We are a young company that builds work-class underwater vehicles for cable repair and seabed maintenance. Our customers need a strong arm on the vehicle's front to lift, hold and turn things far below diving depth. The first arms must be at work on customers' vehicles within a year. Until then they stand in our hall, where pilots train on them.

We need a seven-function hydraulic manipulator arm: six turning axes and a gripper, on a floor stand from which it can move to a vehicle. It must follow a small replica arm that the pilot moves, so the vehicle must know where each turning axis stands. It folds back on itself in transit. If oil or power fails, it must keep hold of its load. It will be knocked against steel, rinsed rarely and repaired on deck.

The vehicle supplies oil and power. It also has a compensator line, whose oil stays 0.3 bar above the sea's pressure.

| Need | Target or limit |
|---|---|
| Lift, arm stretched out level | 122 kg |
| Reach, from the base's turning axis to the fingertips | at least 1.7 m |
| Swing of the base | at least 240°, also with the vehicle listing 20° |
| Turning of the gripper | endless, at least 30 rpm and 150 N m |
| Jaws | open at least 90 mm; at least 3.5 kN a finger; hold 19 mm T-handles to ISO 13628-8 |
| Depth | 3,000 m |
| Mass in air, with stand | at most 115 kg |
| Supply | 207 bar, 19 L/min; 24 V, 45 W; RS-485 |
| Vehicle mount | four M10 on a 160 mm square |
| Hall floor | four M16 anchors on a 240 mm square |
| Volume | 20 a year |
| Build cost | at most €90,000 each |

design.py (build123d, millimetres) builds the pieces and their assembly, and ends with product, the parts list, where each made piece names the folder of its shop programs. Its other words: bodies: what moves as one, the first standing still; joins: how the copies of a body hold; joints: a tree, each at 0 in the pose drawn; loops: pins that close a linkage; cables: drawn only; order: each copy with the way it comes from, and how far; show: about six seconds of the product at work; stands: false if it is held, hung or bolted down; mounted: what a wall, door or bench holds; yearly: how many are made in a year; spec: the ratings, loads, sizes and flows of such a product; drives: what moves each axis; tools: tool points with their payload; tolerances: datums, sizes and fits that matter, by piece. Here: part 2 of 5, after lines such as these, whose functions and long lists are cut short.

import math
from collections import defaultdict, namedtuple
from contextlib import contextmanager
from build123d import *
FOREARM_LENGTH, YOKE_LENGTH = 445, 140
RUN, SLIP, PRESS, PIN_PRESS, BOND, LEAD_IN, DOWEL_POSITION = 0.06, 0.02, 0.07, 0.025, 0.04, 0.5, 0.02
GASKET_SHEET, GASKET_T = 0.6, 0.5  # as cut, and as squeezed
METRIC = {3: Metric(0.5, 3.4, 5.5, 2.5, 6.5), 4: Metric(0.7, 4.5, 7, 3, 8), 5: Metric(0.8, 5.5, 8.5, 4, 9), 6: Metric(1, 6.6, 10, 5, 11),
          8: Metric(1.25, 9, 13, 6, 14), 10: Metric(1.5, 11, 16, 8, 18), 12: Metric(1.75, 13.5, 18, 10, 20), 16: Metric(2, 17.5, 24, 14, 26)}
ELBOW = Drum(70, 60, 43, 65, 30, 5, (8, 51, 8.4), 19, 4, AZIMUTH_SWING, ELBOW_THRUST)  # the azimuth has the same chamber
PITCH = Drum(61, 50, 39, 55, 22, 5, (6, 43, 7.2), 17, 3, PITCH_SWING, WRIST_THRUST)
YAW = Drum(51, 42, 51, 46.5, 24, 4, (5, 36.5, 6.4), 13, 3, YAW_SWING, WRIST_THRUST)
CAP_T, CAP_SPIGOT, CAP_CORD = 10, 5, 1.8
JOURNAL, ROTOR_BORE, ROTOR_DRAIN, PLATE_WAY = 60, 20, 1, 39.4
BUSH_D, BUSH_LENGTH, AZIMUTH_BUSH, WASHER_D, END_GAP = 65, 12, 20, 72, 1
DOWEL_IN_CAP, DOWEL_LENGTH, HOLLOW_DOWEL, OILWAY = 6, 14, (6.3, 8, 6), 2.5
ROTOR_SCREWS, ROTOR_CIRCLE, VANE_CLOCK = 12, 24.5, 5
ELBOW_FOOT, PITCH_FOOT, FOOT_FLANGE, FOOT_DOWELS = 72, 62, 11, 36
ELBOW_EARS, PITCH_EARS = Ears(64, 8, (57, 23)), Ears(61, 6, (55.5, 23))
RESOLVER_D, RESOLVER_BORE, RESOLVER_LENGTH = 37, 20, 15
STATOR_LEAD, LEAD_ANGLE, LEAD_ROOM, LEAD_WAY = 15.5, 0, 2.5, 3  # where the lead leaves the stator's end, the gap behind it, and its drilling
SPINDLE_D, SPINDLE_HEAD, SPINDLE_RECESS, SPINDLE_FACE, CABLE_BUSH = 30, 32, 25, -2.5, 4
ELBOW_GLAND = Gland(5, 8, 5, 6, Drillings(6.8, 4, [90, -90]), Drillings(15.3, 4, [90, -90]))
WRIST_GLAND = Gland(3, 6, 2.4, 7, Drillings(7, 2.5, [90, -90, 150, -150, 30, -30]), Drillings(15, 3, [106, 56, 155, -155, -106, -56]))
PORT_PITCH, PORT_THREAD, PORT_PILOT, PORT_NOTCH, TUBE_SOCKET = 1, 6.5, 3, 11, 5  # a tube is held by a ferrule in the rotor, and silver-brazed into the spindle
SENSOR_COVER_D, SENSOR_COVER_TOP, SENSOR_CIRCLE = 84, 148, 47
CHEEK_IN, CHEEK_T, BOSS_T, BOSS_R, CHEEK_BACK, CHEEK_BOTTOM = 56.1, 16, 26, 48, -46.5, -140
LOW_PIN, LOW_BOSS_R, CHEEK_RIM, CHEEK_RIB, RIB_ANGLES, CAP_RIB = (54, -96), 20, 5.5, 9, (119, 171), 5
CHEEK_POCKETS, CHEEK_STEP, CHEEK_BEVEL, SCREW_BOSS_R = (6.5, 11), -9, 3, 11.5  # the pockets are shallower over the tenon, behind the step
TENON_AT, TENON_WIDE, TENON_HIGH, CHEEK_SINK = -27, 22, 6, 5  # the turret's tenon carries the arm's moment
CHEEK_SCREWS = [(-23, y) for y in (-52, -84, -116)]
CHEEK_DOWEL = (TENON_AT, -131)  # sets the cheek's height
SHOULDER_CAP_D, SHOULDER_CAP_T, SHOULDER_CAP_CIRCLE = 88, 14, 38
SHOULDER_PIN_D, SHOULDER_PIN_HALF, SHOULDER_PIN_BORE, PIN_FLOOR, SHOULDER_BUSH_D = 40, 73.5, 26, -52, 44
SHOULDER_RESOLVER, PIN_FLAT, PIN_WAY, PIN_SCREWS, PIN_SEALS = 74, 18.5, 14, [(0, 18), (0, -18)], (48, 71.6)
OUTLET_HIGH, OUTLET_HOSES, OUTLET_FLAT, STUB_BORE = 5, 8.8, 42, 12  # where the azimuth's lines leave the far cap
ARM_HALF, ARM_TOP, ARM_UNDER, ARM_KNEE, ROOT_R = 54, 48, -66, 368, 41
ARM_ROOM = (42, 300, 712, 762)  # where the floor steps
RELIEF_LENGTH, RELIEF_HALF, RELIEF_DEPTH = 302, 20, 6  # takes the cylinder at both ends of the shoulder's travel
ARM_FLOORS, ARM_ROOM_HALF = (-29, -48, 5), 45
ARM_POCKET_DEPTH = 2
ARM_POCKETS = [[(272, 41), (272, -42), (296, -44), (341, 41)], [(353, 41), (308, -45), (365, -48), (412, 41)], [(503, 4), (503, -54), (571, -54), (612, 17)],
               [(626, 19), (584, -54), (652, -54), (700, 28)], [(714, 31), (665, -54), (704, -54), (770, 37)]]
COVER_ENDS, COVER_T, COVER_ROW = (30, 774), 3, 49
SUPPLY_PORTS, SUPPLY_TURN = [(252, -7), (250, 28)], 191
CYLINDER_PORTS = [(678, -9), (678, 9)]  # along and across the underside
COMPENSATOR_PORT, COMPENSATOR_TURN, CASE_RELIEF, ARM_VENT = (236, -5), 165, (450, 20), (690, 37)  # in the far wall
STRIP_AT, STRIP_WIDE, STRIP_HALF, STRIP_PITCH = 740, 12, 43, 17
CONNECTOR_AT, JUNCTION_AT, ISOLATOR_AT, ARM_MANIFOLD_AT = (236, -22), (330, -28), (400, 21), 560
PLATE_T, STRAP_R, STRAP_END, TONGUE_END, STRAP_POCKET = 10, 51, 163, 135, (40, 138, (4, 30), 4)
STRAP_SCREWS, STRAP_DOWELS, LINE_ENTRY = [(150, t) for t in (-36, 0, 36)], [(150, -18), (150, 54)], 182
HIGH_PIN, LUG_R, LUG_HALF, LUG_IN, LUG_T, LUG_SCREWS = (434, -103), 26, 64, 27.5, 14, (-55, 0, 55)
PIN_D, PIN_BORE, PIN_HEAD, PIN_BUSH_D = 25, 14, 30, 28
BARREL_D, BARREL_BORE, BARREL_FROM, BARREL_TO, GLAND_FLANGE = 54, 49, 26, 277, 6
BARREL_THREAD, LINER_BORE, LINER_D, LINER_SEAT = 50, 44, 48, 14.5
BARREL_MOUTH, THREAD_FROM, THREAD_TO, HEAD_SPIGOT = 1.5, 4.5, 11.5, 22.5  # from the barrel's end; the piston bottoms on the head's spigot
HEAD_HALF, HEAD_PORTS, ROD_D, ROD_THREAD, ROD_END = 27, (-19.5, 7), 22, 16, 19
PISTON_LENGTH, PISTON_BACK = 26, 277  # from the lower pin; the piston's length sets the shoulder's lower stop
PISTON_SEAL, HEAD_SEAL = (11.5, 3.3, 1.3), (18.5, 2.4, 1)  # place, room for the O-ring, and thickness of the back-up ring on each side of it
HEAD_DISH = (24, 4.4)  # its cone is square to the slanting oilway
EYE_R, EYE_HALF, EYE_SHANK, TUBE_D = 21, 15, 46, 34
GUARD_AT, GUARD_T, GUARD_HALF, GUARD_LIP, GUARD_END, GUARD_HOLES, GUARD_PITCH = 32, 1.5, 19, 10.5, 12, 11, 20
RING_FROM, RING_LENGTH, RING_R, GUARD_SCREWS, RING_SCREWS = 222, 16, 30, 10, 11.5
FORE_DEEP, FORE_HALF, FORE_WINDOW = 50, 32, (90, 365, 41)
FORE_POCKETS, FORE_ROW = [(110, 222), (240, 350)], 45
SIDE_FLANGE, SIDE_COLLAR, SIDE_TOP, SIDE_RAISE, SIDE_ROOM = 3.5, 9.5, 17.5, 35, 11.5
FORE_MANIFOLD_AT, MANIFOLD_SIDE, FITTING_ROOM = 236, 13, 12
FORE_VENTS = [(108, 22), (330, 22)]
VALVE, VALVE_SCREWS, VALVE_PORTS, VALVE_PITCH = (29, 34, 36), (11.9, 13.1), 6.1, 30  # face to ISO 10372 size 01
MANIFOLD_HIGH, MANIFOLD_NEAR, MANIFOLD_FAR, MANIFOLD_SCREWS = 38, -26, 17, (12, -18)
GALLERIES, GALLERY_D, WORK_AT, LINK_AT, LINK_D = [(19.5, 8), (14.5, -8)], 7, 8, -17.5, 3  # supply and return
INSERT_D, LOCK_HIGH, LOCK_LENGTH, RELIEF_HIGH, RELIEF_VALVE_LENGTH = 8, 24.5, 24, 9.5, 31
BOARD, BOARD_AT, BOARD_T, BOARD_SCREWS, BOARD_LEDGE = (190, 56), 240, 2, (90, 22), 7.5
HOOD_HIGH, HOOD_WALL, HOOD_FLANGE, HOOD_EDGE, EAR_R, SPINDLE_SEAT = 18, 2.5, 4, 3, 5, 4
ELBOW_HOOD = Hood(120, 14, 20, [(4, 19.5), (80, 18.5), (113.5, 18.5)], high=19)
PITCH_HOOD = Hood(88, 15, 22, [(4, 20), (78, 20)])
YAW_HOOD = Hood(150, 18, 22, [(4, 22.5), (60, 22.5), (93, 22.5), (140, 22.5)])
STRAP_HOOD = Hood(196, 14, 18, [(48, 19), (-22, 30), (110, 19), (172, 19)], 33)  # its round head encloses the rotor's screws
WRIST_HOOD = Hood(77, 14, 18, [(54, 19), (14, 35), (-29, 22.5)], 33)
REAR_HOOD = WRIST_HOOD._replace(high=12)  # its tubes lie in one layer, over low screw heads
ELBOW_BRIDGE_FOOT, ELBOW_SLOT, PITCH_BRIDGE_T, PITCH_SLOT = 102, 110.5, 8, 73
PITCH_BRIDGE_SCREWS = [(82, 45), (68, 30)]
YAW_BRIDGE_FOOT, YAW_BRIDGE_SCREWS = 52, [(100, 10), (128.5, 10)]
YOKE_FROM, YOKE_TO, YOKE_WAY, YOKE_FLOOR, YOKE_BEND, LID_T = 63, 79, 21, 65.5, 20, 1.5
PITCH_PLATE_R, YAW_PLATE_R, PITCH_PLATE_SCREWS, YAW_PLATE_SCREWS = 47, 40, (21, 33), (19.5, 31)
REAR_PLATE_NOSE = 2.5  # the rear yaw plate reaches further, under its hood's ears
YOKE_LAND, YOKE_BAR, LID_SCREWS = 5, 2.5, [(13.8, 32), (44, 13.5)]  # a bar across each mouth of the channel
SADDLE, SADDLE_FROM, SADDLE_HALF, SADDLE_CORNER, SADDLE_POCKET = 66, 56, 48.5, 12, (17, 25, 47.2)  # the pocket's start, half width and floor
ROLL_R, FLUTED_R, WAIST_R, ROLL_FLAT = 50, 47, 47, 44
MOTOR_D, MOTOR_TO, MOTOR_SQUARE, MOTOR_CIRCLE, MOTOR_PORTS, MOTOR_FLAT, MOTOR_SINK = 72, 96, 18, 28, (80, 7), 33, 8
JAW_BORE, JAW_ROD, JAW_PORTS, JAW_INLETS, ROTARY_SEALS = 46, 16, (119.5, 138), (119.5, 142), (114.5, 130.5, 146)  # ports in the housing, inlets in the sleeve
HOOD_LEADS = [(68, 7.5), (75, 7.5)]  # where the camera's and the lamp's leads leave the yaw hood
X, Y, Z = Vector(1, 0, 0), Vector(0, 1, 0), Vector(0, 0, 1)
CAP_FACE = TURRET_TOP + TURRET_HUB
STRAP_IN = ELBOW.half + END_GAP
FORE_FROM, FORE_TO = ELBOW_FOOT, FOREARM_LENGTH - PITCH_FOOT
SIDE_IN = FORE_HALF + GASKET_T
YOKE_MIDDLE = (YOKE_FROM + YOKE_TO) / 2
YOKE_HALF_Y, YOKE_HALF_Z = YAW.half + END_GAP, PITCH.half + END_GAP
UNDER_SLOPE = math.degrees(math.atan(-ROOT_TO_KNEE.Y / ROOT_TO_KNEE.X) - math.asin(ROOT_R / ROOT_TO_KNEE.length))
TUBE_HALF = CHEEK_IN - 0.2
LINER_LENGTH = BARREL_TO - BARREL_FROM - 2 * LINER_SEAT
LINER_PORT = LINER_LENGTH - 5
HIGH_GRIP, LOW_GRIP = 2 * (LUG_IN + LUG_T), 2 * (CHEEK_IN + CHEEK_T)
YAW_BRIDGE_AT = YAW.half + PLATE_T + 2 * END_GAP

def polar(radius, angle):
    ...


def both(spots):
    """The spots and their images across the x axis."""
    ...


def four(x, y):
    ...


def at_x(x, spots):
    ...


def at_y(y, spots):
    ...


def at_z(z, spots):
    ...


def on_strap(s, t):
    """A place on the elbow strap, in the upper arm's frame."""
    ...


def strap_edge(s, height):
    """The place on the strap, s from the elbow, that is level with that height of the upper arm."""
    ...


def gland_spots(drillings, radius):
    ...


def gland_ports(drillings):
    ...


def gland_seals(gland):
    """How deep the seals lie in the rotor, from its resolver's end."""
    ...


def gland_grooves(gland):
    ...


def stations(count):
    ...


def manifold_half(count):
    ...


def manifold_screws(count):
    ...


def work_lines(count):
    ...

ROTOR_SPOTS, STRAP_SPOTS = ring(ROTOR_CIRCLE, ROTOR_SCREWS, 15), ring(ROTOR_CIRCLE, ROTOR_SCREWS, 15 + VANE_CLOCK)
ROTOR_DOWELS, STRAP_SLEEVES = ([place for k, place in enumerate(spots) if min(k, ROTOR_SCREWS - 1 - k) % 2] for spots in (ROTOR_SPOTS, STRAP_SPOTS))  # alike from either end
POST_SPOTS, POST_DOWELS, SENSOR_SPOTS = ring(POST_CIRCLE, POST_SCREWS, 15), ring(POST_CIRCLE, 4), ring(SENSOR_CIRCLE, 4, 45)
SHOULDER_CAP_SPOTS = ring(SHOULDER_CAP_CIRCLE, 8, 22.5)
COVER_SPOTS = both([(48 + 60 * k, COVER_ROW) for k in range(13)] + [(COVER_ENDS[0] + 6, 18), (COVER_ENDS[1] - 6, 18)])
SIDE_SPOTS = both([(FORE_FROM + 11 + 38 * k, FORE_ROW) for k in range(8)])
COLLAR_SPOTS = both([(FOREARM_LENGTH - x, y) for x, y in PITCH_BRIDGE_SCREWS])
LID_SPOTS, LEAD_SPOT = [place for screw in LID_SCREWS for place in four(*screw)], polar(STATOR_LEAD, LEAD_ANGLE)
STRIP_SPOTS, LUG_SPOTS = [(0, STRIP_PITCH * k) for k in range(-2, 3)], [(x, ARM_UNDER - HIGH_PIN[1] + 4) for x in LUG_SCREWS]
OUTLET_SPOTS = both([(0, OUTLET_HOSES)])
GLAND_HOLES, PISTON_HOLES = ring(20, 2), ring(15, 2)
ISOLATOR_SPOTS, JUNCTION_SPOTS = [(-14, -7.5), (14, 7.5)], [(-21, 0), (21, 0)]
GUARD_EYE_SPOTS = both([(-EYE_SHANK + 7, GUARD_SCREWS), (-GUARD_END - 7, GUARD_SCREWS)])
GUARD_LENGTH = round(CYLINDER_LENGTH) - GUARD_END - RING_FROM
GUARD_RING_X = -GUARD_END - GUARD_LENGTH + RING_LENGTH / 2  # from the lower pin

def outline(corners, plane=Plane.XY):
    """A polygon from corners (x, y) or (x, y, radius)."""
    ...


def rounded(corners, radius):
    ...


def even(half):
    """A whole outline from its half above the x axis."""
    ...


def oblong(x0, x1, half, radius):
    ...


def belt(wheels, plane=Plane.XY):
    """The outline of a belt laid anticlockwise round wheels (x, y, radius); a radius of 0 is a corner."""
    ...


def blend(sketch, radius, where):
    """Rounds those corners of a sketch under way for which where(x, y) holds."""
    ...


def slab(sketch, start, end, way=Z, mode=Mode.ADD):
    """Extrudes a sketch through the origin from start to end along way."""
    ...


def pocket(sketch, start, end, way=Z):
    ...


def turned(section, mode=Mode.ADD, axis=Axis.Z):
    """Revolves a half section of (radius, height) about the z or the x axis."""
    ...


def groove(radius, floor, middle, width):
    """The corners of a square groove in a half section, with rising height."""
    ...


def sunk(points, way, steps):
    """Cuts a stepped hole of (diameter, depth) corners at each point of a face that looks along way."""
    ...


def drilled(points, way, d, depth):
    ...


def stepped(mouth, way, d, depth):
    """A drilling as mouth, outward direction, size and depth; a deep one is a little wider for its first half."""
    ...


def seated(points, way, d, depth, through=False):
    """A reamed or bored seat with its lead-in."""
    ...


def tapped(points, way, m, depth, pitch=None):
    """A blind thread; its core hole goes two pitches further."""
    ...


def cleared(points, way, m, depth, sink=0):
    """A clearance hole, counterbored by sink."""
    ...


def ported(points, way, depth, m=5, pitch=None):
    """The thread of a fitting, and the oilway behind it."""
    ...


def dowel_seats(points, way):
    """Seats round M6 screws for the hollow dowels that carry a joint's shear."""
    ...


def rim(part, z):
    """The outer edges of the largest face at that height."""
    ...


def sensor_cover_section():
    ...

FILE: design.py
def make_sensor_cover():
    """Covers the top of the post; its stub carries the azimuth resolver's rotor, and lets the stator's lead out and the compensator's oil in."""
    top = SENSOR_COVER_TOP - CAP_FACE
    with BuildPart() as cover:
        turned(sensor_cover_section())
        cleared(at_z(4, SENSOR_SPOTS), Z, 4, 4)
        tapped(at_z(top, [(0, 0)]), Z, 5, 6.5)
        drilled(at_z(top, [(0, 0)]), Z, LEAD_WAY, top + RESOLVER_LENGTH)
    return cover.part


def make_sensor_gasket():
    with BuildPart() as gasket:
        turned([(SENSOR_COVER_D / 2 - 3, 0), (SENSOR_CIRCLE + 5, 0), (SENSOR_CIRCLE + 5, GASKET_SHEET), (SENSOR_COVER_D / 2 - 3, GASKET_SHEET)])
        cleared(at_z(GASKET_SHEET, SENSOR_SPOTS), Z, 4, GASKET_SHEET)
    return gasket.part


# ---------------------------------------------------------------- shoulder
def cheek_outline(inset=0):
    return belt([(CHEEK_BACK, CHEEK_BOTTOM + inset, 0), (4, CHEEK_BOTTOM + 20, 20 - inset), (*LOW_PIN, LOW_BOSS_R - inset), (0, 0, BOSS_R - inset)])


def cheek_pockets(back):
    """Three pockets that fan out from the cylinder's pin, and reach back between the screws' bosses."""
    with BuildSketch() as pockets:
        add(cheek_outline(CHEEK_RIM))
        add(outline(even([(back, -CHEEK_BOTTOM), (2 * BOSS_R, -CHEEK_BOTTOM)])), mode=Mode.INTERSECT)
        Circle(BOSS_R + 2.5, mode=Mode.SUBTRACT)
        with Locations(LOW_PIN):
            Circle(LOW_BOSS_R + 1, mode=Mode.SUBTRACT)
            for angle in RIB_ANGLES:
                Rectangle(200, CHEEK_RIB, angle, mode=Mode.SUBTRACT)
        with Locations(*CHEEK_SCREWS):
            Circle(SCREW_BOSS_R, mode=Mode.SUBTRACT)
        with Locations(CHEEK_SCREWS[-1]):  # the lowest boss runs into the rim
            Rectangle(2 * SCREW_BOSS_R, 30, align=(Align.CENTER, Align.MAX), mode=Mode.SUBTRACT)
        blend(pockets, 3.5, lambda x, y: abs(y - CHEEK_SCREWS[-1][1]) > 0.01 and abs(x - 4) > 0.01 and abs(math.dist((x, y), (4, CHEEK_BOTTOM + 20)) - 20 + CHEEK_RIM) > 0.01)
    return pockets.sketch


def make_far_cheek():
    with BuildPart() as cheek:
        with BuildSketch() as section:
            add(cheek_outline())
            add(outline([(CHEEK_BACK, CHEEK_BOTTOM), (CHEEK_BACK, -36, 5.5), (-2 * BOSS_R, -36), (-2 * BOSS_R, CHEEK_BOTTOM)]), mode=Mode.SUBTRACT)
        slab(section.sketch, 0, CHEEK_T)
        pocket(cheek_pockets(CHEEK_SCREWS[0][0]), CHEEK_T - CHEEK_POCKETS[0], CHEEK_T)
        chamfer([edge for wire in cheek.faces().sort_by(Axis.Z)[-1].inner_wires() for edge in wire.edges()], CHEEK_BEVEL)
        pocket(cheek_pockets(CHEEK_STEP), CHEEK_T - CHEEK_POCKETS[1], CHEEK_T)
        turned([(0, CHEEK_T), (BOSS_R - 1, CHEEK_T), (BOSS_R - 1, BOSS_T - 1), (BOSS_R - 2, BOSS_T), (0, BOSS_T)])
        seated(at_z(BOSS_T, [(0, 0)]), Z, SHOULDER_BUSH_D, BOSS_T, through=True)
        seated(at_z(CHEEK_T, [LOW_PIN]), Z, PIN_D, CHEEK_T, through=True)
        mortise = [(TENON_AT + side * (TENON_WIDE + BOND) / 2, y) for side, y in ((1, 2 * CHEEK_BOTTOM), (1, -33), (-1, -33), (-1, 2 * CHEEK_BOTTOM))]
        pocket(outline(rounded(mortise, 8.5)), 0, TENON_HIGH)
        cleared(at_z(CHEEK_T, CHEEK_SCREWS), Z, 8, CHEEK_T, sink=CHEEK_SINK)
        seated(at_z(TENON_HIGH, [CHEEK_DOWEL]), -Z, 8, 5.5)
        tapped(at_z(BOSS_T, SHOULDER_CAP_SPOTS), Z, 4, 9.5)
    return cheek.part


def make_near_cheek():
    with BuildPart() as cheek:
        add(make_far_cheek())
        mirror(about=Plane.XY, mode=Mode.REPLACE)
    return cheek.part


def shoulder_cap_section(near):
    """The near cap holds the resolver's stator, with room for its lead behind it."""
    r, spigot, depth, seat = SHOULDER_CAP_D / 2, (SHOULDER_BUSH_D - RUN) / 2, CHEEK_IN + BOSS_T - SHOULDER_RESOLVER, RESOLVER_D / 2
    floor = RESOLVER_LENGTH - depth
    hollow = [(0, floor + LEAD_ROOM), (seat - 1, floor + LEAD_ROOM), (seat - 1, floor), (seat, floor), (seat, LEAD_IN - depth), (seat + LEAD_IN, -depth)]
    return [*(hollow if near else [(0, -depth)]), (spigot - LEAD_IN, -depth), (spigot, LEAD_IN - depth), *groove(spigot, SHOULDER_BUSH_D / 2 - 1.2, -depth / 2, 2), (spigot, 0),
            (r, 0), (r, SHOULDER_CAP_T - 3), (r - 3, SHOULDER_CAP_T), (0, SHOULDER_CAP_T)]


def shoulder_cap(near):
    with BuildPart() as cap:
        turned(shoulder_cap_section(near))
        with BuildSketch() as quarters:
            Circle(SHOULDER_CAP_CIRCLE - 6)
            for angle in (0, 90):
                Rectangle(SHOULDER_CAP_D, CAP_RIB, angle, mode=Mode.SUBTRACT)
            fillet(quarters.vertices(), 3.5)
        pocket(quarters.sketch, SHOULDER_CAP_T - 3, SHOULDER_CAP_T)
        cleared(at_z(SHOULDER_CAP_T, SHOULDER_CAP_SPOTS), Z, 4, SHOULDER_CAP_T, sink=6)
        if not near:  # ways for the azimuth's oil and, in the middle, for its resolver's lead
            inside, mouths = SHOULDER_RESOLVER - CHEEK_IN - BOSS_T, at_x(-OUTLET_FLAT, [(side * OUTLET_HOSES, OUTLET_HIGH) for side in (1, 0, -1)])
            pocket(outline(even([(-SHOULDER_CAP_D, 20), (-OUTLET_FLAT, 20)])), 0, SHOULDER_CAP_T)
            tapped(mouths, -X, 5, 6.5)
            drilled(mouths, -X, 4.2, OUTLET_FLAT + 2)
            ported(at_z(inside, OUTLET_SPOTS), -Z, OUTLET_HIGH - inside)
            drilled(at_z(inside, [(0, 0)]), -Z, 9, OUTLET_HIGH + 2.5 - inside)
    return cap.part


def make_near_shoulder_cap():
    return shoulder_cap(True)


def make_far_shoulder_cap():
    return shoulder_cap(False)


def shoulder_pin_section():
    r, end, stub = (SHOULDER_PIN_D - RUN) / 2, SHOULDER_PIN_HALF, (RESOLVER_BORE - BOND) / 2
    tip = -SHOULDER_RESOLVER - RESOLVER_LENGTH
    return [(0, tip), (stub - LEAD_IN, tip), (stub, tip + LEAD_IN), (stub, -SHOULDER_RESOLVER), (13.5, -SHOULDER_RESOLVER), (13.5, -end), (r - 1, -end), (r, -end + 1),
            *groove(r, SHOULDER_PIN_D / 2 - 1.4, PIN_SEALS[0], 2.4), (r, end - 1), (r - 1, end), (SHOULDER_PIN_BORE / 2 + 1, end), (SHOULDER_PIN_BORE / 2, end - 1), (SHOULDER_PIN_BORE / 2, PIN_FLOOR), (0, PIN_FLOOR)]


def make_shoulder_pin():
    with BuildPart() as pin:
        turned(shoulder_pin_section())
        pocket(outline(even([(-SHOULDER_PIN_D, 26), (SHOULDER_PIN_D, 26)]), Plane.XZ), PIN_FLAT, SHOULDER_PIN_D, Y)  # flat for the set screws
        drilled(at_x(SHOULDER_PIN_D / 2, [(0, 0)]), X, PIN_WAY, SHOULDER_PIN_D / 2)
        drilled(at_z(-SHOULDER_RESOLVER - RESOLVER_LENGTH, [(0, 0)]), -Z, STUB_BORE, SHOULDER_RESOLVER)  # for the resolver's lead
    return pin.part


def upper_arm(relieved):
    """A trough milled from the solid, open along its back."""
    tongue = [on_strap(*strap_edge(TONGUE_END, ARM_UNDER)), on_strap(TONGUE_END, -40), on_strap(*strap_edge(TONGUE_END + 20, ARM_TOP))]
    with BuildPart() as arm:
        slab(belt([(0, ARM_TOP - ROOT_R, ROOT_R), (ARM_KNEE, ARM_UNDER, 0), *[(*corner, 0) for corner in tongue]]), -ARM_HALF, ARM_HALF)
        for side in (1, -1):
            pocket(outline([on_strap(*spot) for spot in even([(TONGUE_END - 10, 120), (STRAP_END, 120)])]), STRAP_IN, ARM_HALF, Z * side)
            for corners in ARM_POCKETS[: None if side < 0 else -1]:
                pocket(outline(rounded(corners, 8.5)), ARM_HALF - ARM_POCKET_DEPTH, ARM_HALF, Z * side)
            tapped(at_z(side * STRAP_IN, [on_strap(*spot) for spot in STRAP_SCREWS]), Z * side, 8, 16)
            seated(at_z(side * STRAP_IN, [on_strap(*spot) for spot in STRAP_DOWELS]), Z * side, 8, 10)
            tapped(at_z(side * ARM_HALF, [(HIGH_PIN[0] + x, HIGH_PIN[1] + y) for x, y in LUG_SPOTS]), Z * side, 3, 6)
        for start, end, floor in zip((ARM_ROOM[0], ARM_ROOM[1], ARM_ROOM[0]), (ARM_ROOM[2], ARM_ROOM[2], ARM_ROOM[3]), ARM_FLOORS):
            pocket(outline(oblong(start, end, ARM_ROOM_HALF, 11), Plane.XZ), floor, ARM_TOP, Y)
        seated(at_z(ARM_HALF, [(0, 0)]), Z, SHOULDER_PIN_D, 2 * ARM_HALF, through=True)
        drilled(at_z(-ARM_HALF, [(0, 0)]), -Z, SHOULDER_PIN_D + 2.8, 2.4)  # the near seal lies here, so that it passes no cross hole
        drilled(at_x(-ROOT_R, [(0, 0)]), -X, PIN_WAY, ROOT_R + ARM_ROOM[0] + 1)  # way for the lines
        drilled(at_x(-ROOT_R, [(0, 0)]), -X, 16, ROOT_R)  # M16 for its plug
        drilled(at_y(ARM_TOP, PIN_SCREWS), Y, 10, ARM_TOP)  # M10 for the pin's set screws
        tapped(at_y(ARM_TOP, COVER_SPOTS), Y, 4, 8)
        drilled(at_z(-ARM_HALF, SUPPLY_PORTS), -Z, 16, ARM_HALF - ARM_ROOM_HALF)  # M16 x 1.5 through
        drilled(at_z(ARM_HALF, [COMPENSATOR_PORT, ARM_VENT]), Z, 8, ARM_HALF - ARM_ROOM_HALF)  # M8 x 1 through
        drilled(at_z(ARM_HALF, [CASE_RELIEF]), Z, 12, ARM_HALF - ARM_ROOM_HALF)  # M12 x 1.5 through
        tapped(at_y(ARM_UNDER, [(STRIP_AT + x, z) for x, z in STRIP_SPOTS]), -Y, 4, 8)
        ported(at_y(ARM_UNDER, CYLINDER_PORTS), -Y, ARM_FLOORS[1] - ARM_UNDER, 8, 1)
        tapped(at_y(ARM_FLOORS[1], CYLINDER_PORTS), Y, 5, 6)
        cleared(at_y(ARM_UNDER, [(ARM_MANIFOLD_AT + x, MANIFOLD_SIDE + z) for x, z in manifold_screws(2)]), -Y, 5, ARM_FLOORS[1] - ARM_UNDER, sink=5)
        tapped(at_y(ARM_FLOORS[1], [(ISOLATOR_AT[0] + x, ISOLATOR_AT[1] + z) for x, z in ISOLATOR_SPOTS]), Y, 4, 9)
        tapped(at_y(ARM_FLOORS[1], [(JUNCTION_AT[0] + x, JUNCTION_AT[1] + z) for x, z in JUNCTION_SPOTS]), Y, 4, 7)
        drilled(at_z(ARM_HALF, [on_strap(LINE_ENTRY, 0)]), Z, 20, ARM_HALF - ARM_ROOM_HALF + 10)
        tapped(at_z(ARM_HALF, [on_strap(*spot) for spot in both(STRAP_HOOD.ears[-1:])]), Z, 4, 7.1)
        if relieved:
            slope = Plane((ARM_KNEE, ARM_UNDER, 0), x_dir=polar(1, -UNDER_SLOPE), z_dir=polar(1, 90 - UNDER_SLOPE))
            extrude(outline(oblong(-RELIEF_LENGTH, 0, RELIEF_HALF, 11), slope), RELIEF_DEPTH, dir=slope.z_dir, mode=Mode.SUBTRACT)
    return arm.part


def make_upper_arm():
    return upper_arm(True)


def arm_lid(thickness, window):
    with BuildPart() as lid:
        slab(outline(oblong(*COVER_ENDS, ARM_HALF - 0.5, 6)), 0, thickness)
        cleared(at_z(thickness, COVER_SPOTS), Z, 4, thickness)
        if window:
            pocket(outline(oblong(ARM_ROOM[0], ARM_ROOM[3], ARM_ROOM_HALF, 11)), 0, thickness)
        else:
            cleared(at_z(thickness, [(CONNECTOR_AT[0], -CONNECTOR_AT[1])]), Z, 12, thickness)
    return lid.part


def make_arm_cover():
    return arm_lid(COVER_T, False)


def make_arm_gasket():
    return arm_lid(GASKET_SHEET, True)


def make_edge_strip():
    """Guards the end of the underside, against which the forearm stows."""
    with BuildPart() as strip:
        slab(outline(oblong(-STRIP_WIDE / 2, STRIP_WIDE / 2, STRIP_HALF, 2)), 0, COVER_T)
        cleared(at_z(COVER_T, STRIP_SPOTS), Z, 4, COVER_T)
    return strip.part


def make_cylinder_lug():
    """Set by three screws and welded to a lower edge of the upper arm; the origin is its pin."""
    seat = ARM_UNDER - HIGH_PIN[1]
    with BuildPart() as lug:
        slab(belt([(0, 0, LUG_R), (LUG_HALF, seat - 2, 0), (LUG_HALF, seat + 8, 0), (-LUG_HALF, seat + 8, 0), (-LUG_HALF, seat - 2, 0)]), LUG_IN, ARM_HALF + 3)
        section = [(-LUG_R, LUG_IN), (seat, LUG_IN), (seat, ARM_HALF), (seat + 8, ARM_HALF), (seat + 8, ARM_HALF + 3), (seat - 2, ARM_HALF + 3),
                   (seat - 2 - (ARM_HALF + 3 - LUG_IN - LUG_T), LUG_IN + LUG_T, 9), (-LUG_R, LUG_IN + LUG_T)]
        slab(outline(section, Plane.YZ), -LUG_HALF, LUG_HALF, X, Mode.INTERSECT)
        drilled(at_z(LUG_IN + LUG_T, [(0, 0)]), Z, PIN_D, LUG_T)
        cleared(at_z(ARM_HALF + 3, LUG_SPOTS), Z, 3, 3)
    return lug.part


def strap(near):
    start, end, (rib, edge), depth = STRAP_POCKET
    way = -1 if near else 1
    with BuildPart() as plate:
        with BuildSketch() as section:
            Circle(STRAP_R)
            add(outline([(0, -STRAP_R), (128, -STRAP_R, 9), (140, -61, 4), (160, -61, 2), strap_edge(STRAP_END, ARM_TOP), (*strap_edge(STRAP_END, ARM_UNDER), 5),
                         (*strap_edge(TONGUE_END - 3, ARM_UNDER), 3), (122, STRAP_R, 9), (0, STRAP_R)]))
        slab(section.sketch, 0, PLATE_T, Z * way)
        face = way * PLATE_T
        cleared(at_z(face, STRAP_SPOTS), Z * way, 6, PLATE_T, sink=6 if near else 0)
        cleared(at_z(face, STRAP_SCREWS), Z * way, 8, PLATE_T, sink=2)
        seated(at_z(0, STRAP_DOWELS), -Z * way, 8, 6.5)
        dowel_seats(at_z(0, STRAP_SLEEVES), -Z * way)
        if near:
            for side in (1, -1):
                pocket(outline(rounded([(start, side * rib), (end, side * rib), (end, side * edge), (start, side * edge)], 4.5)), PLATE_T - depth, PLATE_T, -Z)
            seated(at_z(face, [(0, 0)]), -Z, SPINDLE_D, PLATE_T)
        else:
            drilled(at_z(face, [(0, 0)]), Z, PLATE_WAY, PLATE_T)
            drilled(at_z(face, [polar(ELBOW_GLAND.rotor.circle, angle + VANE_CLOCK) for angle in ELBOW_GLAND.rotor.angles]), Z, PORT_NOTCH, PLATE_T)  # room for a spanner
            tapped(at_z(face, both(STRAP_HOOD.ears[:-1])), Z, 4, 7.1)
    return plate.part


def make_near_strap():
    return strap(True)


def make_far_strap():
    return strap(False)


# ---------------------------------------------------------------- shoulder cylinder
def barrel_spigot(length):
    """Corners, from the barrel's end inward, of a plug that screws into the barrel (M50 x 1) and centres the liner."""
    thread, seat = BARREL_THREAD / 2, (LINER_BORE - RUN) / 2
    return [(thread, 0), *groove(thread, thread - 1.5, (BARREL_MOUTH + THREAD_FROM) / 2, THREAD_FROM - BARREL_MOUTH), (thread, THREAD_TO - 0.7), (thread - 0.7, THREAD_TO),
            (LINER_D / 2 - 0.25, THREAD_TO), (LINER_D / 2 - 0.25, LINER_SEAT),
            (seat, LINER_SEAT), *(groove(seat, LINER_BORE / 2 - 1.4, HEAD_SEAL[0], HEAD_SEAL[1] + 2 * HEAD_SEAL[2]) if length > 17 else []), (seat, length - LEAD_IN), (seat - LEAD_IN, length)]


def head_section():
    return [(0, BARREL_FROM), *[(r, BARREL_FROM + d) for r, d in barrel_spigot(HEAD_SPIGOT)], (0, BARREL_FROM + HEAD_SPIGOT)]


def head_oilways():
    """Mouth, outward direction, size and depth of the drillings to the piston's side and to the gap round the liner."""
    y, z = HEAD_PORTS
    meet, mouth, out = Vector(BARREL_FROM - 4, y, z), Vector(BARREL_FROM + HEAD_SPIGOT - 0.7, 0.45 * y, 0.45 * z), Vector(0, y, -z).normalized()
    ports = [(Vector(-BARREL_D / 2, y, side * z), -X, 5, BARREL_D / 2 + 2) for side in (1, -1)]
    ports += [(Vector(1, y, side * z), -X, 3, BARREL_FROM + reach) for side, reach in ((1, -3), (-1, LINER_SEAT - 1.5))]
    return [*ports, (mouth, (mouth - meet).normalized(), OILWAY, (mouth - meet).length), (out * LINER_D / 2 + X * (BARREL_FROM + LINER_SEAT - 1.5), out, OILWAY, 3)]


def make_cylinder_head():
    """The eye at the closed end; both hoses screw into its back."""
    r, (y, z) = BARREL_D / 2, HEAD_PORTS
    with BuildPart() as head:
        slab(outline([(-r, -r, 2), (BARREL_FROM, -r), (BARREL_FROM, r), (-r, r, r)]), -HEAD_HALF, HEAD_HALF)
        turned(head_section(), axis=Axis.X)
        sunk(at_x(BARREL_FROM + HEAD_SPIGOT, [(0, 0)]), X, [(HEAD_DISH[0], 0), (0.1, HEAD_DISH[1])])
        seated(at_z(HEAD_HALF, [(0, 0)]), Z, PIN_BUSH_D, 2 * HEAD_HALF, through=True)
        tapped(at_x(-r, both([(y, z)])), -X, 8, 8, 1)
        for mouth, way, d, depth in head_oilways():
            drilled([mouth], way, d, depth)
    return head.part


def barrel_section():
    length, thread = BARREL_TO - BARREL_FROM, BARREL_THREAD / 2
    mouth = [(BARREL_BORE / 2, THREAD_TO + 1), (thread, THREAD_TO + 1), (thread, THREAD_FROM), (thread + 0.1, THREAD_FROM), (thread + 0.1, BARREL_MOUTH), (thread + 0.65, 0)]
    return [*mouth, (BARREL_D / 2, 0), (BARREL_D / 2, length), *[(r, length - z) for r, z in mouth[::-1]]]


def make_cylinder_barrel():
    with BuildPart() as barrel:
        turned(barrel_section())
    return barrel.part


def liner_section(bore=LINER_BORE):
    mouth = LINER_BORE / 2 + LEAD_IN
    return [(bore / 2, mouth - bore / 2), (mouth, 0), (LINER_D / 2, 0), (LINER_D / 2, LINER_LENGTH), (mouth, LINER_LENGTH), (bore / 2, LINER_LENGTH - mouth + bore / 2)]


def make_cylinder_liner():
    """Honed tube; oil for the rod side runs round it and in through two holes."""
    with BuildPart() as liner:
        turned(liner_section())
        for side in (1, -1):
            drilled(at_x(side * LINER_D / 2, [(0, LINER_PORT)]), X * side, 4, 4)
    return liner.part


def gland_section():
    rod = ROD_D / 2
    return [(rod + LEAD_IN, -GLAND_FLANGE), (BARREL_D / 2 - 1, -GLAND_FLANGE), (BARREL_D / 2, 1 - GLAND_FLANGE), (BARREL_D / 2, 0), *barrel_spigot(17), (rod, 17),
            *groove(rod, rod + 2, 8, 3.3)[::-1], *groove(rod, rod + 2, -1.5, 3.3)[::-1], (rod, LEAD_IN - GLAND_FLANGE)]


def make_cylinder_gland():
    """Bronze guide with a rod seal and a wiper."""
    with BuildPart() as gland:
        turned(gland_section())
        drilled(at_z(-GLAND_FLANGE, GLAND_HOLES), -Z, 4, 4)  # for a pin spanner
    return gland.part


def piston_section():
    r = (LINER_BORE - RUN) / 2
    return [(ROD_THREAD / 2, 0), (r - 2, 0), (r - 2, 3.5), (r, 3.5), *groove(r, LINER_BORE / 2 - 2, PISTON_SEAL[0], PISTON_SEAL[1] + 2 * PISTON_SEAL[2]),
            (r, PISTON_LENGTH - LEAD_IN), (r - LEAD_IN, PISTON_LENGTH), (ROD_THREAD / 2, PISTON_LENGTH)]


def make_cylinder_piston():
    with BuildPart() as piston:
        turned(piston_section())
        drilled(at_z(PISTON_LENGTH, PISTON_HOLES), Z, 4, 6)  # for a pin spanner
    return piston.part


def rod_section():
    r, thread = (ROD_D - RUN) / 2, ROD_THREAD / 2
    end = [(r, -LEAD_IN), (r - LEAD_IN, 0), (thread - 1.1, 0), (thread - 1.1, 3), (thread, 3), (thread, ROD_END - 1.1), (thread - 1.1, ROD_END), (0, ROD_END)]
    return [(r, EYE_SHANK - z) for r, z in end[::-1]] + [(r, PISTON_BACK + z) for r, z in end]


def make_cylinder_rod():
    """z runs from the lower pin to the piston; both ends are M16 x 1.5."""
    with BuildPart() as rod:
        turned(rod_section())
    return rod.part


def make_rod_eye():
    with BuildPart() as eye:
        with BuildSketch() as section:
            add(belt([(0, 0, EYE_R), (-EYE_SHANK, EYE_R, 0), (-EYE_SHANK, -14, 0)]))
            add(outline([(-EYE_SHANK, 0), (-GUARD_END, 0), (-GUARD_END, GUARD_AT), (-EYE_SHANK, GUARD_AT)]))  # pad for the guard
            blend(section, 3.5, lambda x, y: math.dist((x, y), (-GUARD_END, EYE_R)) < 0.1)
        slab(section.sketch, -EYE_HALF, EYE_HALF)
        seated(at_z(EYE_HALF, [(0, 0)]), Z, TUBE_D, 2 * EYE_HALF, through=True)
        tapped(at_x(-EYE_SHANK, [(0, 0)]), -X, ROD_THREAD, ROD_END + 2.5, 1.5)
        tapped(at_y(GUARD_AT, GUARD_EYE_SPOTS), Y, 4, 8)
    return eye.part


def pin_section(grip):
    r = (PIN_D - RUN) / 2
    return [(PIN_BORE / 2, -3), (PIN_HEAD / 2 - 0.8, -3), (PIN_HEAD / 2, -2.2), (PIN_HEAD / 2, 0), (r, 0), *groove(r, 11.95, grip + 0.75, 1.3),  # groove for DIN 471 25 x 1.2
            (r, grip + 3.2), (r - 0.8, grip + 4), (PIN_BORE / 2, grip + 4)]

def make_upper_pin():
    with BuildPart() as pin:
        turned(pin_section(HIGH_GRIP))
    return pin.part


def make_lower_pin():
    with BuildPart() as pin:
        turned(pin_section(LOW_GRIP))
    return pin.part


def tube_section():
    bore, seat, slip, stop = PIN_BUSH_D / 2, (TUBE_D + PRESS) / 2, TUBE_D / 2 - 0.15, TUBE_D / 2 + 0.7
    return [(bore, LEAD_IN - TUBE_HALF), (bore + LEAD_IN, -TUBE_HALF), (stop, -TUBE_HALF), (stop, -EYE_HALF), (seat, -EYE_HALF), (seat, EYE_HALF), (slip, EYE_HALF + 1),
            (slip, TUBE_HALF), (bore + LEAD_IN, TUBE_HALF), (bore, TUBE_HALF - LEAD_IN)]


def make_eye_tube():
    """Pressed into the rod eye; it takes the thrust to a bush beside each cheek, so the pin hardly bends."""
    with BuildPart() as tube:
        turned(tube_section())
    return tube.part


def guard_holes():
    """Centres and sizes of the holes in the guard's web; x is from the lower pin."""
    screws = [(spot, METRIC[4].clear) for spot in GUARD_EYE_SPOTS] + [(spot, METRIC[3].clear) for spot in both([(GUARD_RING_X, RING_SCREWS)])]
    return screws + [((-EYE_SHANK - 8 - GUARD_PITCH * k, 0), 8) for k in range(GUARD_HOLES)]


def make_rod_guard():
    """A perforated channel; z = 0 is the inside of its web."""
    start, lips = -GUARD_END - GUARD_LENGTH, -GUARD_END - GUARD_LENGTH + RING_LENGTH + 2
    with BuildPart() as guard:
        channel = [(GUARD_T - GUARD_LIP, GUARD_HALF), (GUARD_T, GUARD_HALF, 2 * GUARD_T), (GUARD_T, -GUARD_HALF, 2 * GUARD_T), (GUARD_T - GUARD_LIP, -GUARD_HALF),
                   (GUARD_T - GUARD_LIP, GUARD_T - GUARD_HALF), (0, GUARD_T - GUARD_HALF, GUARD_T), (0, GUARD_HALF - GUARD_T, GUARD_T), (GUARD_T - GUARD_LIP, GUARD_HALF - GUARD_T)]
        slab(outline(channel, Plane.ZY), lips, -GUARD_END, X)
        slab(outline(even([(start, EYE_HALF + 0.5), (lips, EYE_HALF + 0.5)])), 0, GUARD_T)
        for spot, d in guard_holes():
            drilled(at_z(GUARD_T, [spot]), Z, d, GUARD_T)
    return guard.part


def make_guard_ring():
    """Slides on the barrel and steadies the guard's free end."""
    with BuildPart() as slider:
        slab(belt([(0, 0, RING_R), (EYE_HALF + 1, GUARD_AT, 0), (-EYE_HALF - 1, GUARD_AT, 0)]), -RING_LENGTH / 2, RING_LENGTH / 2)
        seated(at_z(RING_LENGTH / 2, [(0, 0)]), Z, BARREL_D + 0.4, RING_LENGTH, through=True)
        drilled(at_y(GUARD_AT, [(x, 0) for x in (RING_SCREWS, -RING_SCREWS)]), Y, 3, 9)  # M3 through
    return slider.part


# ---------------------------------------------------------------- forearm
def make_forearm():
    """A frame, open to both sides, with four ears at each end."""
    start, end, half = FORE_WINDOW
    with BuildPart() as frame:
        slab(outline(even([(FORE_FROM, FORE_DEEP), (FORE_TO, FORE_DEEP)])), -FORE_HALF, FORE_HALF)
        for face, way, drum, ears in ((FORE_FROM, 1, ELBOW, ELBOW_EARS), (FORE_TO, -1, PITCH, PITCH_EARS)):
            for side in (1, -1):
                slab(outline(even([(face, ears.half), (face + way * 10, ears.half)])), ears.screws[1] - 9, FORE_HALF, Z * side)
            cleared(at_x(face, four(*ears.screws)), X * -way, ears.m, 10)
            seated(at_x(face, [(y, 0) for y in (FOOT_DOWELS, -FOOT_DOWELS)]), X * -way, 6, DOWEL_LENGTH / 2)
            drilled(at_x(face, [(y, 0) for y in (drum.port, -drum.port)]), X * -way, FITTING_ROOM, 20)  # room for the fittings
        pocket(outline(oblong(start, end, half, 11)), -FORE_HALF, FORE_HALF)
        for x0, x1 in FORE_POCKETS:
            pocket(outline(oblong(x0, x1, FORE_HALF - 6, 8.5), Plane.XZ), FORE_DEEP - 1.5, FORE_DEEP, Y)
        for side in (1, -1):
            tapped(at_z(side * FORE_HALF, SIDE_SPOTS + COLLAR_SPOTS), Z * side, 4, 9.5)
        cleared(at_y(-FORE_DEEP, [(FORE_MANIFOLD_AT + x, MANIFOLD_SIDE + z) for x, z in manifold_screws(5)]), -Y, 5, FORE_DEEP - half, sink=5)
        drilled(at_y(-FORE_DEEP, FORE_VENTS), -Y, 8, FORE_DEEP - half + 1)  # M8 x 1 through
    return frame.part


def elbow_slot(inset=0):
    return outline(oblong(ELBOW_SLOT - 6 + inset, ELBOW_SLOT + 6 - inset, 12.5 - inset, 4.5 - inset))


def side_cover(near):
    """Raised cover of the forearm; z = 0 is its inner face."""
    collar, pitch_slot = FORE_TO - 29, FOREARM_LENGTH - PITCH_SLOT
    with BuildPart() as cover:
        slab(outline(even([(FORE_FROM, FORE_DEEP), (FORE_TO, FORE_DEEP)])), 0, SIDE_TOP)
        pocket(outline(even([(FORE_FROM, FORE_DEEP), (128, FORE_DEEP), (128, SIDE_RAISE), (ELBOW_BRIDGE_FOOT, 15, 3)])), SIDE_COLLAR, SIDE_TOP)
        for side in (1, -1):
            strip = [(110, side * SIDE_RAISE, 5.5), (collar, side * SIDE_RAISE, 5.5), (collar, side * FORE_DEEP), (110, side * FORE_DEEP)]
            pocket(outline(strip), SIDE_FLANGE, SIDE_TOP)
        pocket(outline(oblong(126, collar - 11, 15, 6.5)), SIDE_TOP - 3, SIDE_TOP)
        cleared(at_z(SIDE_COLLAR, SIDE_SPOTS), Z, 4, SIDE_COLLAR, sink=SIDE_COLLAR - SIDE_FLANGE)
        cleared(at_z(SIDE_TOP, COLLAR_SPOTS), Z, 4, SIDE_TOP, sink=0 if near else SIDE_TOP - SIDE_FLANGE)
        if near:
            pocket(outline(rounded(even([(134, SIDE_RAISE - 4), (collar + 4, SIDE_RAISE - 4), (collar + 4, 13), (FORE_TO - 4, 13)]), 6.5)), 0, SIDE_ROOM)
            pocket(elbow_slot(), 0, SIDE_TOP)
            pocket(outline(oblong(pitch_slot - 12, FORE_TO - 4, 13, 6.5)), 0, SIDE_TOP)
            drilled(at_z(SIDE_TOP, both(ELBOW_HOOD.ears[-1:])), Z, 4, SIDE_TOP)  # M4 through
        else:
            pocket(outline(oblong(BOARD_AT - BOARD[0] / 2 - 4, BOARD_AT + BOARD[0] / 2 + 4, SIDE_RAISE - 4, 6.5)), 0, BOARD_LEDGE)
            pocket(outline(oblong(BOARD_AT - BOARD_SCREWS[0] + 6, BOARD_AT + BOARD_SCREWS[0] - 6, SIDE_RAISE - 4, 6.5)), 0, SIDE_ROOM)
            pocket(outline(oblong(BOARD_AT - BOARD[0] / 2 - 4, BOARD_AT + BOARD[0] / 2 + 4, BOARD_SCREWS[1] - 6, 6.5)), 0, SIDE_ROOM)
            tapped(at_z(BOARD_LEDGE, [(BOARD_AT + x, y) for x, y in four(*BOARD_SCREWS)]), -Z, 3, 5.5)
    return cover.part


def make_near_side_cover():
    return side_cover(True)


def make_far_side_cover():
    return side_cover(False)


def make_side_gasket():
    with BuildPart() as gasket:
        slab(outline(even([(FORE_FROM, FORE_DEEP), (FORE_TO, FORE_DEEP)])), 0, GASKET_SHEET)
        pocket(outline(oblong(*FORE_WINDOW, 11)), 0, GASKET_SHEET)
        cleared(at_z(GASKET_SHEET, SIDE_SPOTS + COLLAR_SPOTS), Z, 4, GASKET_SHEET)
    return gasket.part


def manifold(count, inlet):
    """Oil passes from a servo valve through a lock valve to its work port on the near side, and a link drilling takes that port's pressure to a relief valve.

    The supply gallery crosses the lock valves' pilots, so they shut when the supply is off. The return gallery crosses the relief valves' outlets.
    """
    half, work = manifold_half(count), work_lines(count)
    with BuildPart() as block:
        slab(outline([(-half, MANIFOLD_NEAR), (half, MANIFOLD_NEAR), (half, MANIFOLD_FAR), (-half, MANIFOLD_FAR)], Plane.XZ), 0, MANIFOLD_HIGH, Y)
        drilled(at_x(half, GALLERIES), X, GALLERY_D, 2 * half)
        for end, m in ((-1, inlet), (1, 8)):
            tapped(at_x(end * half, GALLERIES), X * end, m, 9.5, 1)
        for high, z in GALLERIES:
            drilled(at_y(MANIFOLD_HIGH, [(x, math.copysign(VALVE_PORTS, z)) for x in stations(count)]), Y, OILWAY, MANIFOLD_HIGH - high)
        drilled(at_y(MANIFOLD_HIGH, [(x + side * VALVE_PORTS, 0) for x in stations(count) for side in (1, -1)]), Y, OILWAY, MANIFOLD_HIGH - LOCK_HIGH)
        for high, length in ((LOCK_HIGH, LOCK_LENGTH), (RELIEF_HIGH, RELIEF_VALVE_LENGTH)):
            seated(at_z(MANIFOLD_FAR, [(x, high) for x in work]), Z, INSERT_D, length)
        drilled(at_z(MANIFOLD_FAR, [(x, RELIEF_HIGH) for x in work]), Z, LINK_D + 1, MANIFOLD_FAR - LINK_AT + 1)
        ported(at_z(MANIFOLD_NEAR, [(x, LOCK_HIGH) for x in work]), -Z, MANIFOLD_FAR - MANIFOLD_NEAR)
        sunk(at_y(0, [(x, LINK_AT) for x in work]), -Y, [(4, 0), (4, 5), (LINK_D, 5), (LINK_D, LOCK_HIGH)])  # plugged
        tapped(at_y(MANIFOLD_HIGH, [(x + a, b) for x in stations(count) for a, b in four(*VALVE_SCREWS)]), Y, 3, 7)
        tapped(at_y(0, manifold_screws(count)), -Y, 5, 9.5)
    return block.part


def make_arm_manifold():
    return manifold(2, 10)


def make_forearm_manifold():
    return manifold(5, 8)


def make_controller_board():
    with BuildPart() as board:
        slab(outline(oblong(-BOARD[0] / 2, BOARD[0] / 2, BOARD[1] / 2, 3)), 0, BOARD_T)
        drilled(at_z(BOARD_T, four(*BOARD_SCREWS)), Z, 3.2, BOARD_T)
    return board.part


# ---------------------------------------------------------------- bridges and hoods
def hood_outline(hood, grow=0):
    """Gabled or round at the joint's end."""
    half, end, nose = hood.half + grow, hood.length + grow, hood.nose + grow * 1.2
    with BuildSketch() as shape:
        add(outline([(-nose, 0, 7 + grow), (-7 - grow / 2, -half, 7 + grow), (end, -half, 6 + grow), (end, half, 6 + grow), (-7 - grow / 2, half, 7 + grow)]))
        if hood.head:
            Circle(hood.head + grow)
            blend(shape, 8 - grow, lambda x, y: abs(abs(y) - half) < 0.01 and x < hood.head)
    return shape.sketch


def flange_outline(hood):
    half = hood.ears[0][1] - 2
    with BuildSketch() as flange:
        add(outline([(-hood.nose - 4, 0, 10), (-9, -half, 10), (hood.length, -half, 1), (hood.length, half, 1), (-9, half, 10)]))
        if hood.head:
            Circle(hood.head + 3)
            blend(flange, 6.5, lambda x, y: abs(abs(y) - half) < 0.01 and x < hood.head + 3)
        with Locations(*both(hood.ears)):
            Circle(EAR_R)
        on_edge = lambda x, y: abs(abs(y) - half) < 0.01 and x < hood.length - 3 or abs(math.hypot(x, y) - hood.head - 3) < 0.01
        blend(flange, 3.2, lambda x, y: on_edge(x, y) and any(abs(math.dist((x, abs(y)), ear) - EAR_R) < 0.01 for ear in hood.ears))
    return flange.sketch


def line_hood(hood, leads=False):
    """z = 0 is the face under its gasket."""
    with BuildPart() as cover:
        slab(hood_outline(hood), GASKET_T, hood.high)
        chamfer(rim(cover, hood.high), HOOD_EDGE)
        slab(flange_outline(hood), GASKET_T, HOOD_FLANGE)
        pocket(hood_outline(hood, -HOOD_WALL), 0, hood.high - HOOD_WALL)
        cleared(at_z(HOOD_FLANGE, both(hood.ears)), Z, 4, HOOD_FLANGE)
        if leads:
            drilled(at_y(hood.half, HOOD_LEADS), Y, CABLE_BUSH, HOOD_WALL)
    return cover.part


def hood_gasket(hood):
    with BuildPart() as gasket:
        slab(flange_outline(hood), 0, GASKET_SHEET)
        pocket(hood_outline(hood, -HOOD_WALL), 0, GASKET_SHEET)
        cleared(at_z(GASKET_SHEET, both(hood.ears)), Z, 4, GASKET_SHEET)
    return gasket.part


def make_elbow_hood_gasket():
    return hood_gasket(ELBOW_HOOD)


def make_pitch_hood_gasket():
    return hood_gasket(PITCH_HOOD)


def make_yaw_hood_gasket():
    return hood_gasket(YAW_HOOD)


def make_strap_hood_gasket():
    return hood_gasket(STRAP_HOOD)


def make_wrist_hood_gasket():
    return hood_gasket(WRIST_HOOD)


def make_elbow_hood():
    return line_hood(ELBOW_HOOD)


def make_pitch_hood():
    return line_hood(PITCH_HOOD)


def make_yaw_hood():
    return line_hood(YAW_HOOD, leads=True)


def make_strap_hood():
    return line_hood(STRAP_HOOD)


def make_wrist_hood():
    return line_hood(WRIST_HOOD)


def make_rear_yaw_hood():
    return line_hood(REAR_HOOD)


def make_elbow_bridge():
    """Reaches from the forearm over the near strap to the elbow's axis; z = 0 is its underside."""
    foot = STRAP_IN + PLATE_T + END_GAP - SIDE_IN - SIDE_TOP
    with BuildPart() as bridge:
        slab(flange_outline(ELBOW_HOOD), -foot, SPINDLE_SEAT)
        pocket(outline(even([(-30, 30), (ELBOW_BRIDGE_FOOT, 30)])), -foot, 0)
        seated(at_z(0, [(0, 0)]), -Z, SPINDLE_HEAD, SPINDLE_SEAT)
        pocket(elbow_slot(), -foot, SPINDLE_SEAT)
        drilled(at_z(SPINDLE_SEAT, both(ELBOW_HOOD.ears[:-1])), Z, 4, SPINDLE_SEAT)  # M4 through
        cleared(at_z(SPINDLE_SEAT, both(ELBOW_HOOD.ears[-1:])), Z, 4, SPINDLE_SEAT + foot)
    return bridge.part


def make_pitch_bridge():
    end = PITCH_HOOD.length + 2
    with BuildPart() as bridge:
        slab(outline(even([(-28, 25, 14), (46, 33, 9), (PITCH_FOOT - 2, FORE_DEEP - 4, 6), (end - 12, FORE_DEEP, 6), (end, FORE_DEEP, 4)])), -END_GAP, PITCH_BRIDGE_T)
        chamfer(rim(bridge, PITCH_BRIDGE_T), 1)
        pocket(outline(even([(-30, 60), (PITCH_FOOT, 60)])), -END_GAP, 0)
        seated(at_z(0, [(0, 0)]), -Z, SPINDLE_HEAD, SPINDLE_SEAT)
        pocket(outline(oblong(-13, PITCH_SLOT + 12, PITCH_HOOD.half - HOOD_WALL, 6.5)), SPINDLE_SEAT, PITCH_BRIDGE_T)
        pocket(outline(oblong(PITCH_SLOT - 8, PITCH_SLOT + 12, PITCH_HOOD.half - HOOD_WALL, 6.5)), -END_GAP, PITCH_BRIDGE_T)
        drilled(at_z(PITCH_BRIDGE_T, both(PITCH_HOOD.ears[:1])), Z, 4, PITCH_BRIDGE_T)  # M4 through
        drilled(at_z(PITCH_BRIDGE_T, both(PITCH_HOOD.ears[1:])), Z, 4, PITCH_BRIDGE_T + END_GAP)
        cleared(at_z(PITCH_BRIDGE_T, both(PITCH_BRIDGE_SCREWS)), Z, 4, PITCH_BRIDGE_T + END_GAP)
    return bridge.part


def make_yaw_bridge():
    """Its foot stands on the saddle and the roll housing, and encloses their fittings."""
    saddle, flat = YAW.half - CAP_T - YAW_BRIDGE_AT, ROLL_FLAT - YAW_BRIDGE_AT
    with BuildPart() as bridge:
        slab(flange_outline(YAW_HOOD), saddle, SPINDLE_SEAT)
        pocket(outline(even([(-30, 30), (YAW_BRIDGE_FOOT, 30)])), saddle, 0)
        pocket(outline(even([(SADDLE - 0.2, 30), (YAW_HOOD.length + 5, 30)])), saddle, flat)
        seated(at_z(0, [(0, 0)]), -Z, SPINDLE_HEAD, SPINDLE_SEAT)
        pocket(outline(oblong(YAW_BRIDGE_FOOT + 2, SADDLE - 1.7, YAW.port + 5, 4.5)), saddle, SPINDLE_SEAT)
        pocket(outline(oblong(SADDLE + 2, MOTOR_PORTS[0] + 8, MOTOR_PORTS[1] + 6.5, 4.5)), saddle, SPINDLE_SEAT)
        drilled(at_z(SPINDLE_SEAT, [(x, 0) for x in JAW_PORTS]), Z, FITTING_ROOM, SPINDLE_SEAT - flat)
        cleared(at_z(SPINDLE_SEAT, both(YAW_BRIDGE_SCREWS)), Z, 4, SPINDLE_SEAT - flat, sink=9)
        drilled(at_z(SPINDLE_SEAT, both(YAW_HOOD.ears[:1])), Z, 4, SPINDLE_SEAT)  # M4 through
        tapped(at_z(SPINDLE_SEAT, both(YAW_HOOD.ears[1:])), Z, 4, 8.5)
    return bridge.part


def spindle_section(gland):
    head, body, spool, bore = (SPINDLE_HEAD + PRESS) / 2, (SPINDLE_D - 0.1) / 2, (RESOLVER_BORE - BOND) / 2, gland.bore / 2
    shoulder, tip = -PLATE_T - 2 * END_GAP, -PLATE_T - END_GAP - gland_seals(gland)[-1] - 5
    return [(bore, tip), (spool - 0.7, tip), (spool, tip + 2), (spool, shoulder), (13.5, shoulder), (13.5, shoulder + 1), (body - LEAD_IN, shoulder + 1), (body, shoulder + 1 + LEAD_IN),
            *groove(body, SPINDLE_D / 2 - 1.2, -3, 2), (body, 0), (head, 0), (head, SPINDLE_SEAT - LEAD_IN), (head - LEAD_IN, SPINDLE_SEAT),
            (SPINDLE_RECESS / 2 + LEAD_IN, SPINDLE_SEAT), (SPINDLE_RECESS / 2, SPINDLE_SEAT - LEAD_IN), (SPINDLE_RECESS / 2, SPINDLE_FACE), (bore, SPINDLE_FACE)]


def spindle_drillings(gland):
    """Mouth, outward direction, size and depth of the oilways along the spool, and of the holes out to their grooves."""
    ways, holes = gland.spindle, []
    for out, depth in zip(map(Vector, gland_spots(ways, 1)), gland_grooves(gland)):
        start, level = SPINDLE_FACE - TUBE_SOCKET, -PLATE_T - END_GAP - depth
        holes += [*stepped(out * ways.circle + Z * start, Z, ways.d, start - level + ways.d / 2), (out * ROTOR_BORE / 2 + Z * level, out, ways.d - 0.5, ROTOR_BORE / 2 - ways.circle)]
    return holes


def gland_spindle(gland, section):
    """The inner half of a rotary gland. It carries the resolver's rotor, and the wires pass through its middle."""
    with BuildPart() as spindle:
        turned(section)
        drilled(at_z(SPINDLE_FACE, gland_ports(gland.spindle)), Z, gland.tube + 0.1, TUBE_SOCKET)
        for mouth, way, d, depth in spindle_drillings(gland):
            drilled([mouth], way, d, depth)
    return spindle.part


def make_elbow_spindle():
    return gland_spindle(ELBOW_GLAND, spindle_section(ELBOW_GLAND))


def make_spindle():
    return gland_spindle(WRIST_GLAND, spindle_section(WRIST_GLAND))


# ---------------------------------------------------------------- wrist
def wrist_plate(radius, length, screws, row, hooded, nose=0):
    """Side plate of the pitch or yaw joint; x points to the yoke and z = 0 is its inner face."""
    with BuildPart() as plate:
        slab(belt([(-nose, 0, radius), (length, -radius, 0), (length, radius, 0)]), 0, PLATE_T)
        chamfer(rim(plate, PLATE_T), 1)
        cleared(at_z(PLATE_T, ROTOR_SPOTS), Z, 6, PLATE_T, sink=0 if hooded else 6)
        cleared(at_z(PLATE_T, both([(row, y) for y in screws])), Z, 6, PLATE_T, sink=6)
        dowel_seats(at_z(0, ROTOR_DOWELS + both([(row, y) for y in screws])), -Z)
        if hooded:
            drilled(at_z(PLATE_T, [(0, 0)]), Z, PLATE_WAY, PLATE_T)
            pocket(outline(oblong(row - 5.5, row + 4.5, YOKE_WAY / 2, 3.5)), 0, PLATE_T)
            tapped(at_z(PLATE_T, both(WRIST_HOOD.ears)), Z, 4, 7.1)
        else:
            seated(at_z(PLATE_T, [(0, 0)]), Z, SPINDLE_D, PLATE_T)
    return plate.part


def make_near_pitch_plate():
    return wrist_plate(PITCH_PLATE_R, YOKE_TO, PITCH_PLATE_SCREWS, YOKE_MIDDLE, False)


def make_far_pitch_plate():
    return wrist_plate(PITCH_PLATE_R, YOKE_TO, PITCH_PLATE_SCREWS, YOKE_MIDDLE, True)


def make_front_yaw_plate():
    return wrist_plate(YAW_PLATE_R, YOKE_LENGTH - YOKE_FROM, YAW_PLATE_SCREWS, YOKE_LENGTH - YOKE_MIDDLE, False)


def make_rear_yaw_plate():
    return wrist_plate(YAW_PLATE_R, YOKE_LENGTH - YOKE_FROM, YAW_PLATE_SCREWS, YOKE_LENGTH - YOKE_MIDDLE, True, REAR_PLATE_NOSE)


def make_yoke():
    """Joins the pitch plates to the yaw plates; a channel leads the lines round the corner, from a window under one plate to a window under the other."""
    half, end_y, end_z = YOKE_WAY / 2, YOKE_LAND - YOKE_HALF_Y, YOKE_HALF_Z - YOKE_LAND
    with BuildPart() as yoke:
        slab(outline(even([(-YOKE_HALF_Y, YOKE_HALF_Z), (YOKE_HALF_Y, YOKE_HALF_Z)]), Plane.YZ), YOKE_FROM, YOKE_TO, X)
        way = [(end_y, -half, 3.2), (half, -half, YOKE_BEND + half), (half, end_z, 3.2), (-half, end_z, 3.2), (-half, half, YOKE_BEND - half), (end_y, half, 3.2)]
        pocket(outline(way, Plane.YZ), YOKE_FLOOR, YOKE_TO, X)
        window = oblong(YOKE_FLOOR, YOKE_TO - YOKE_BAR, half, 3.2)
        pocket(outline(window), end_z - 4, YOKE_HALF_Z)
        pocket(outline(window, Plane.XZ), -end_y - 4, YOKE_HALF_Y, -Y)
        for side in (1, -1):
            for spots, way in ((at_z(side * YOKE_HALF_Z, both([(YOKE_MIDDLE, y) for y in PITCH_PLATE_SCREWS])), Z * side),
                               (at_y(side * YOKE_HALF_Y, both([(YOKE_MIDDLE, z) for z in YAW_PLATE_SCREWS])), Y * side)):
                tapped(spots, way, 6, 11.5)
                dowel_seats(spots, way)
        tapped(at_x(YOKE_TO, LID_SPOTS), X, 3, 6)
    return yoke.part


def yoke_lid(thickness):
    half = YOKE_HALF_Y - 0.5
    with BuildPart() as lid:
        slab(outline(oblong(-half, half, YOKE_HALF_Z, 2)), 0, thickness)
        cleared(at_z(thickness, LID_SPOTS), Z, 3, thickness)
    return lid.part


def make_yoke_lid():
    return yoke_lid(LID_T)


def make_yoke_gasket():
    return yoke_lid(GASKET_SHEET)
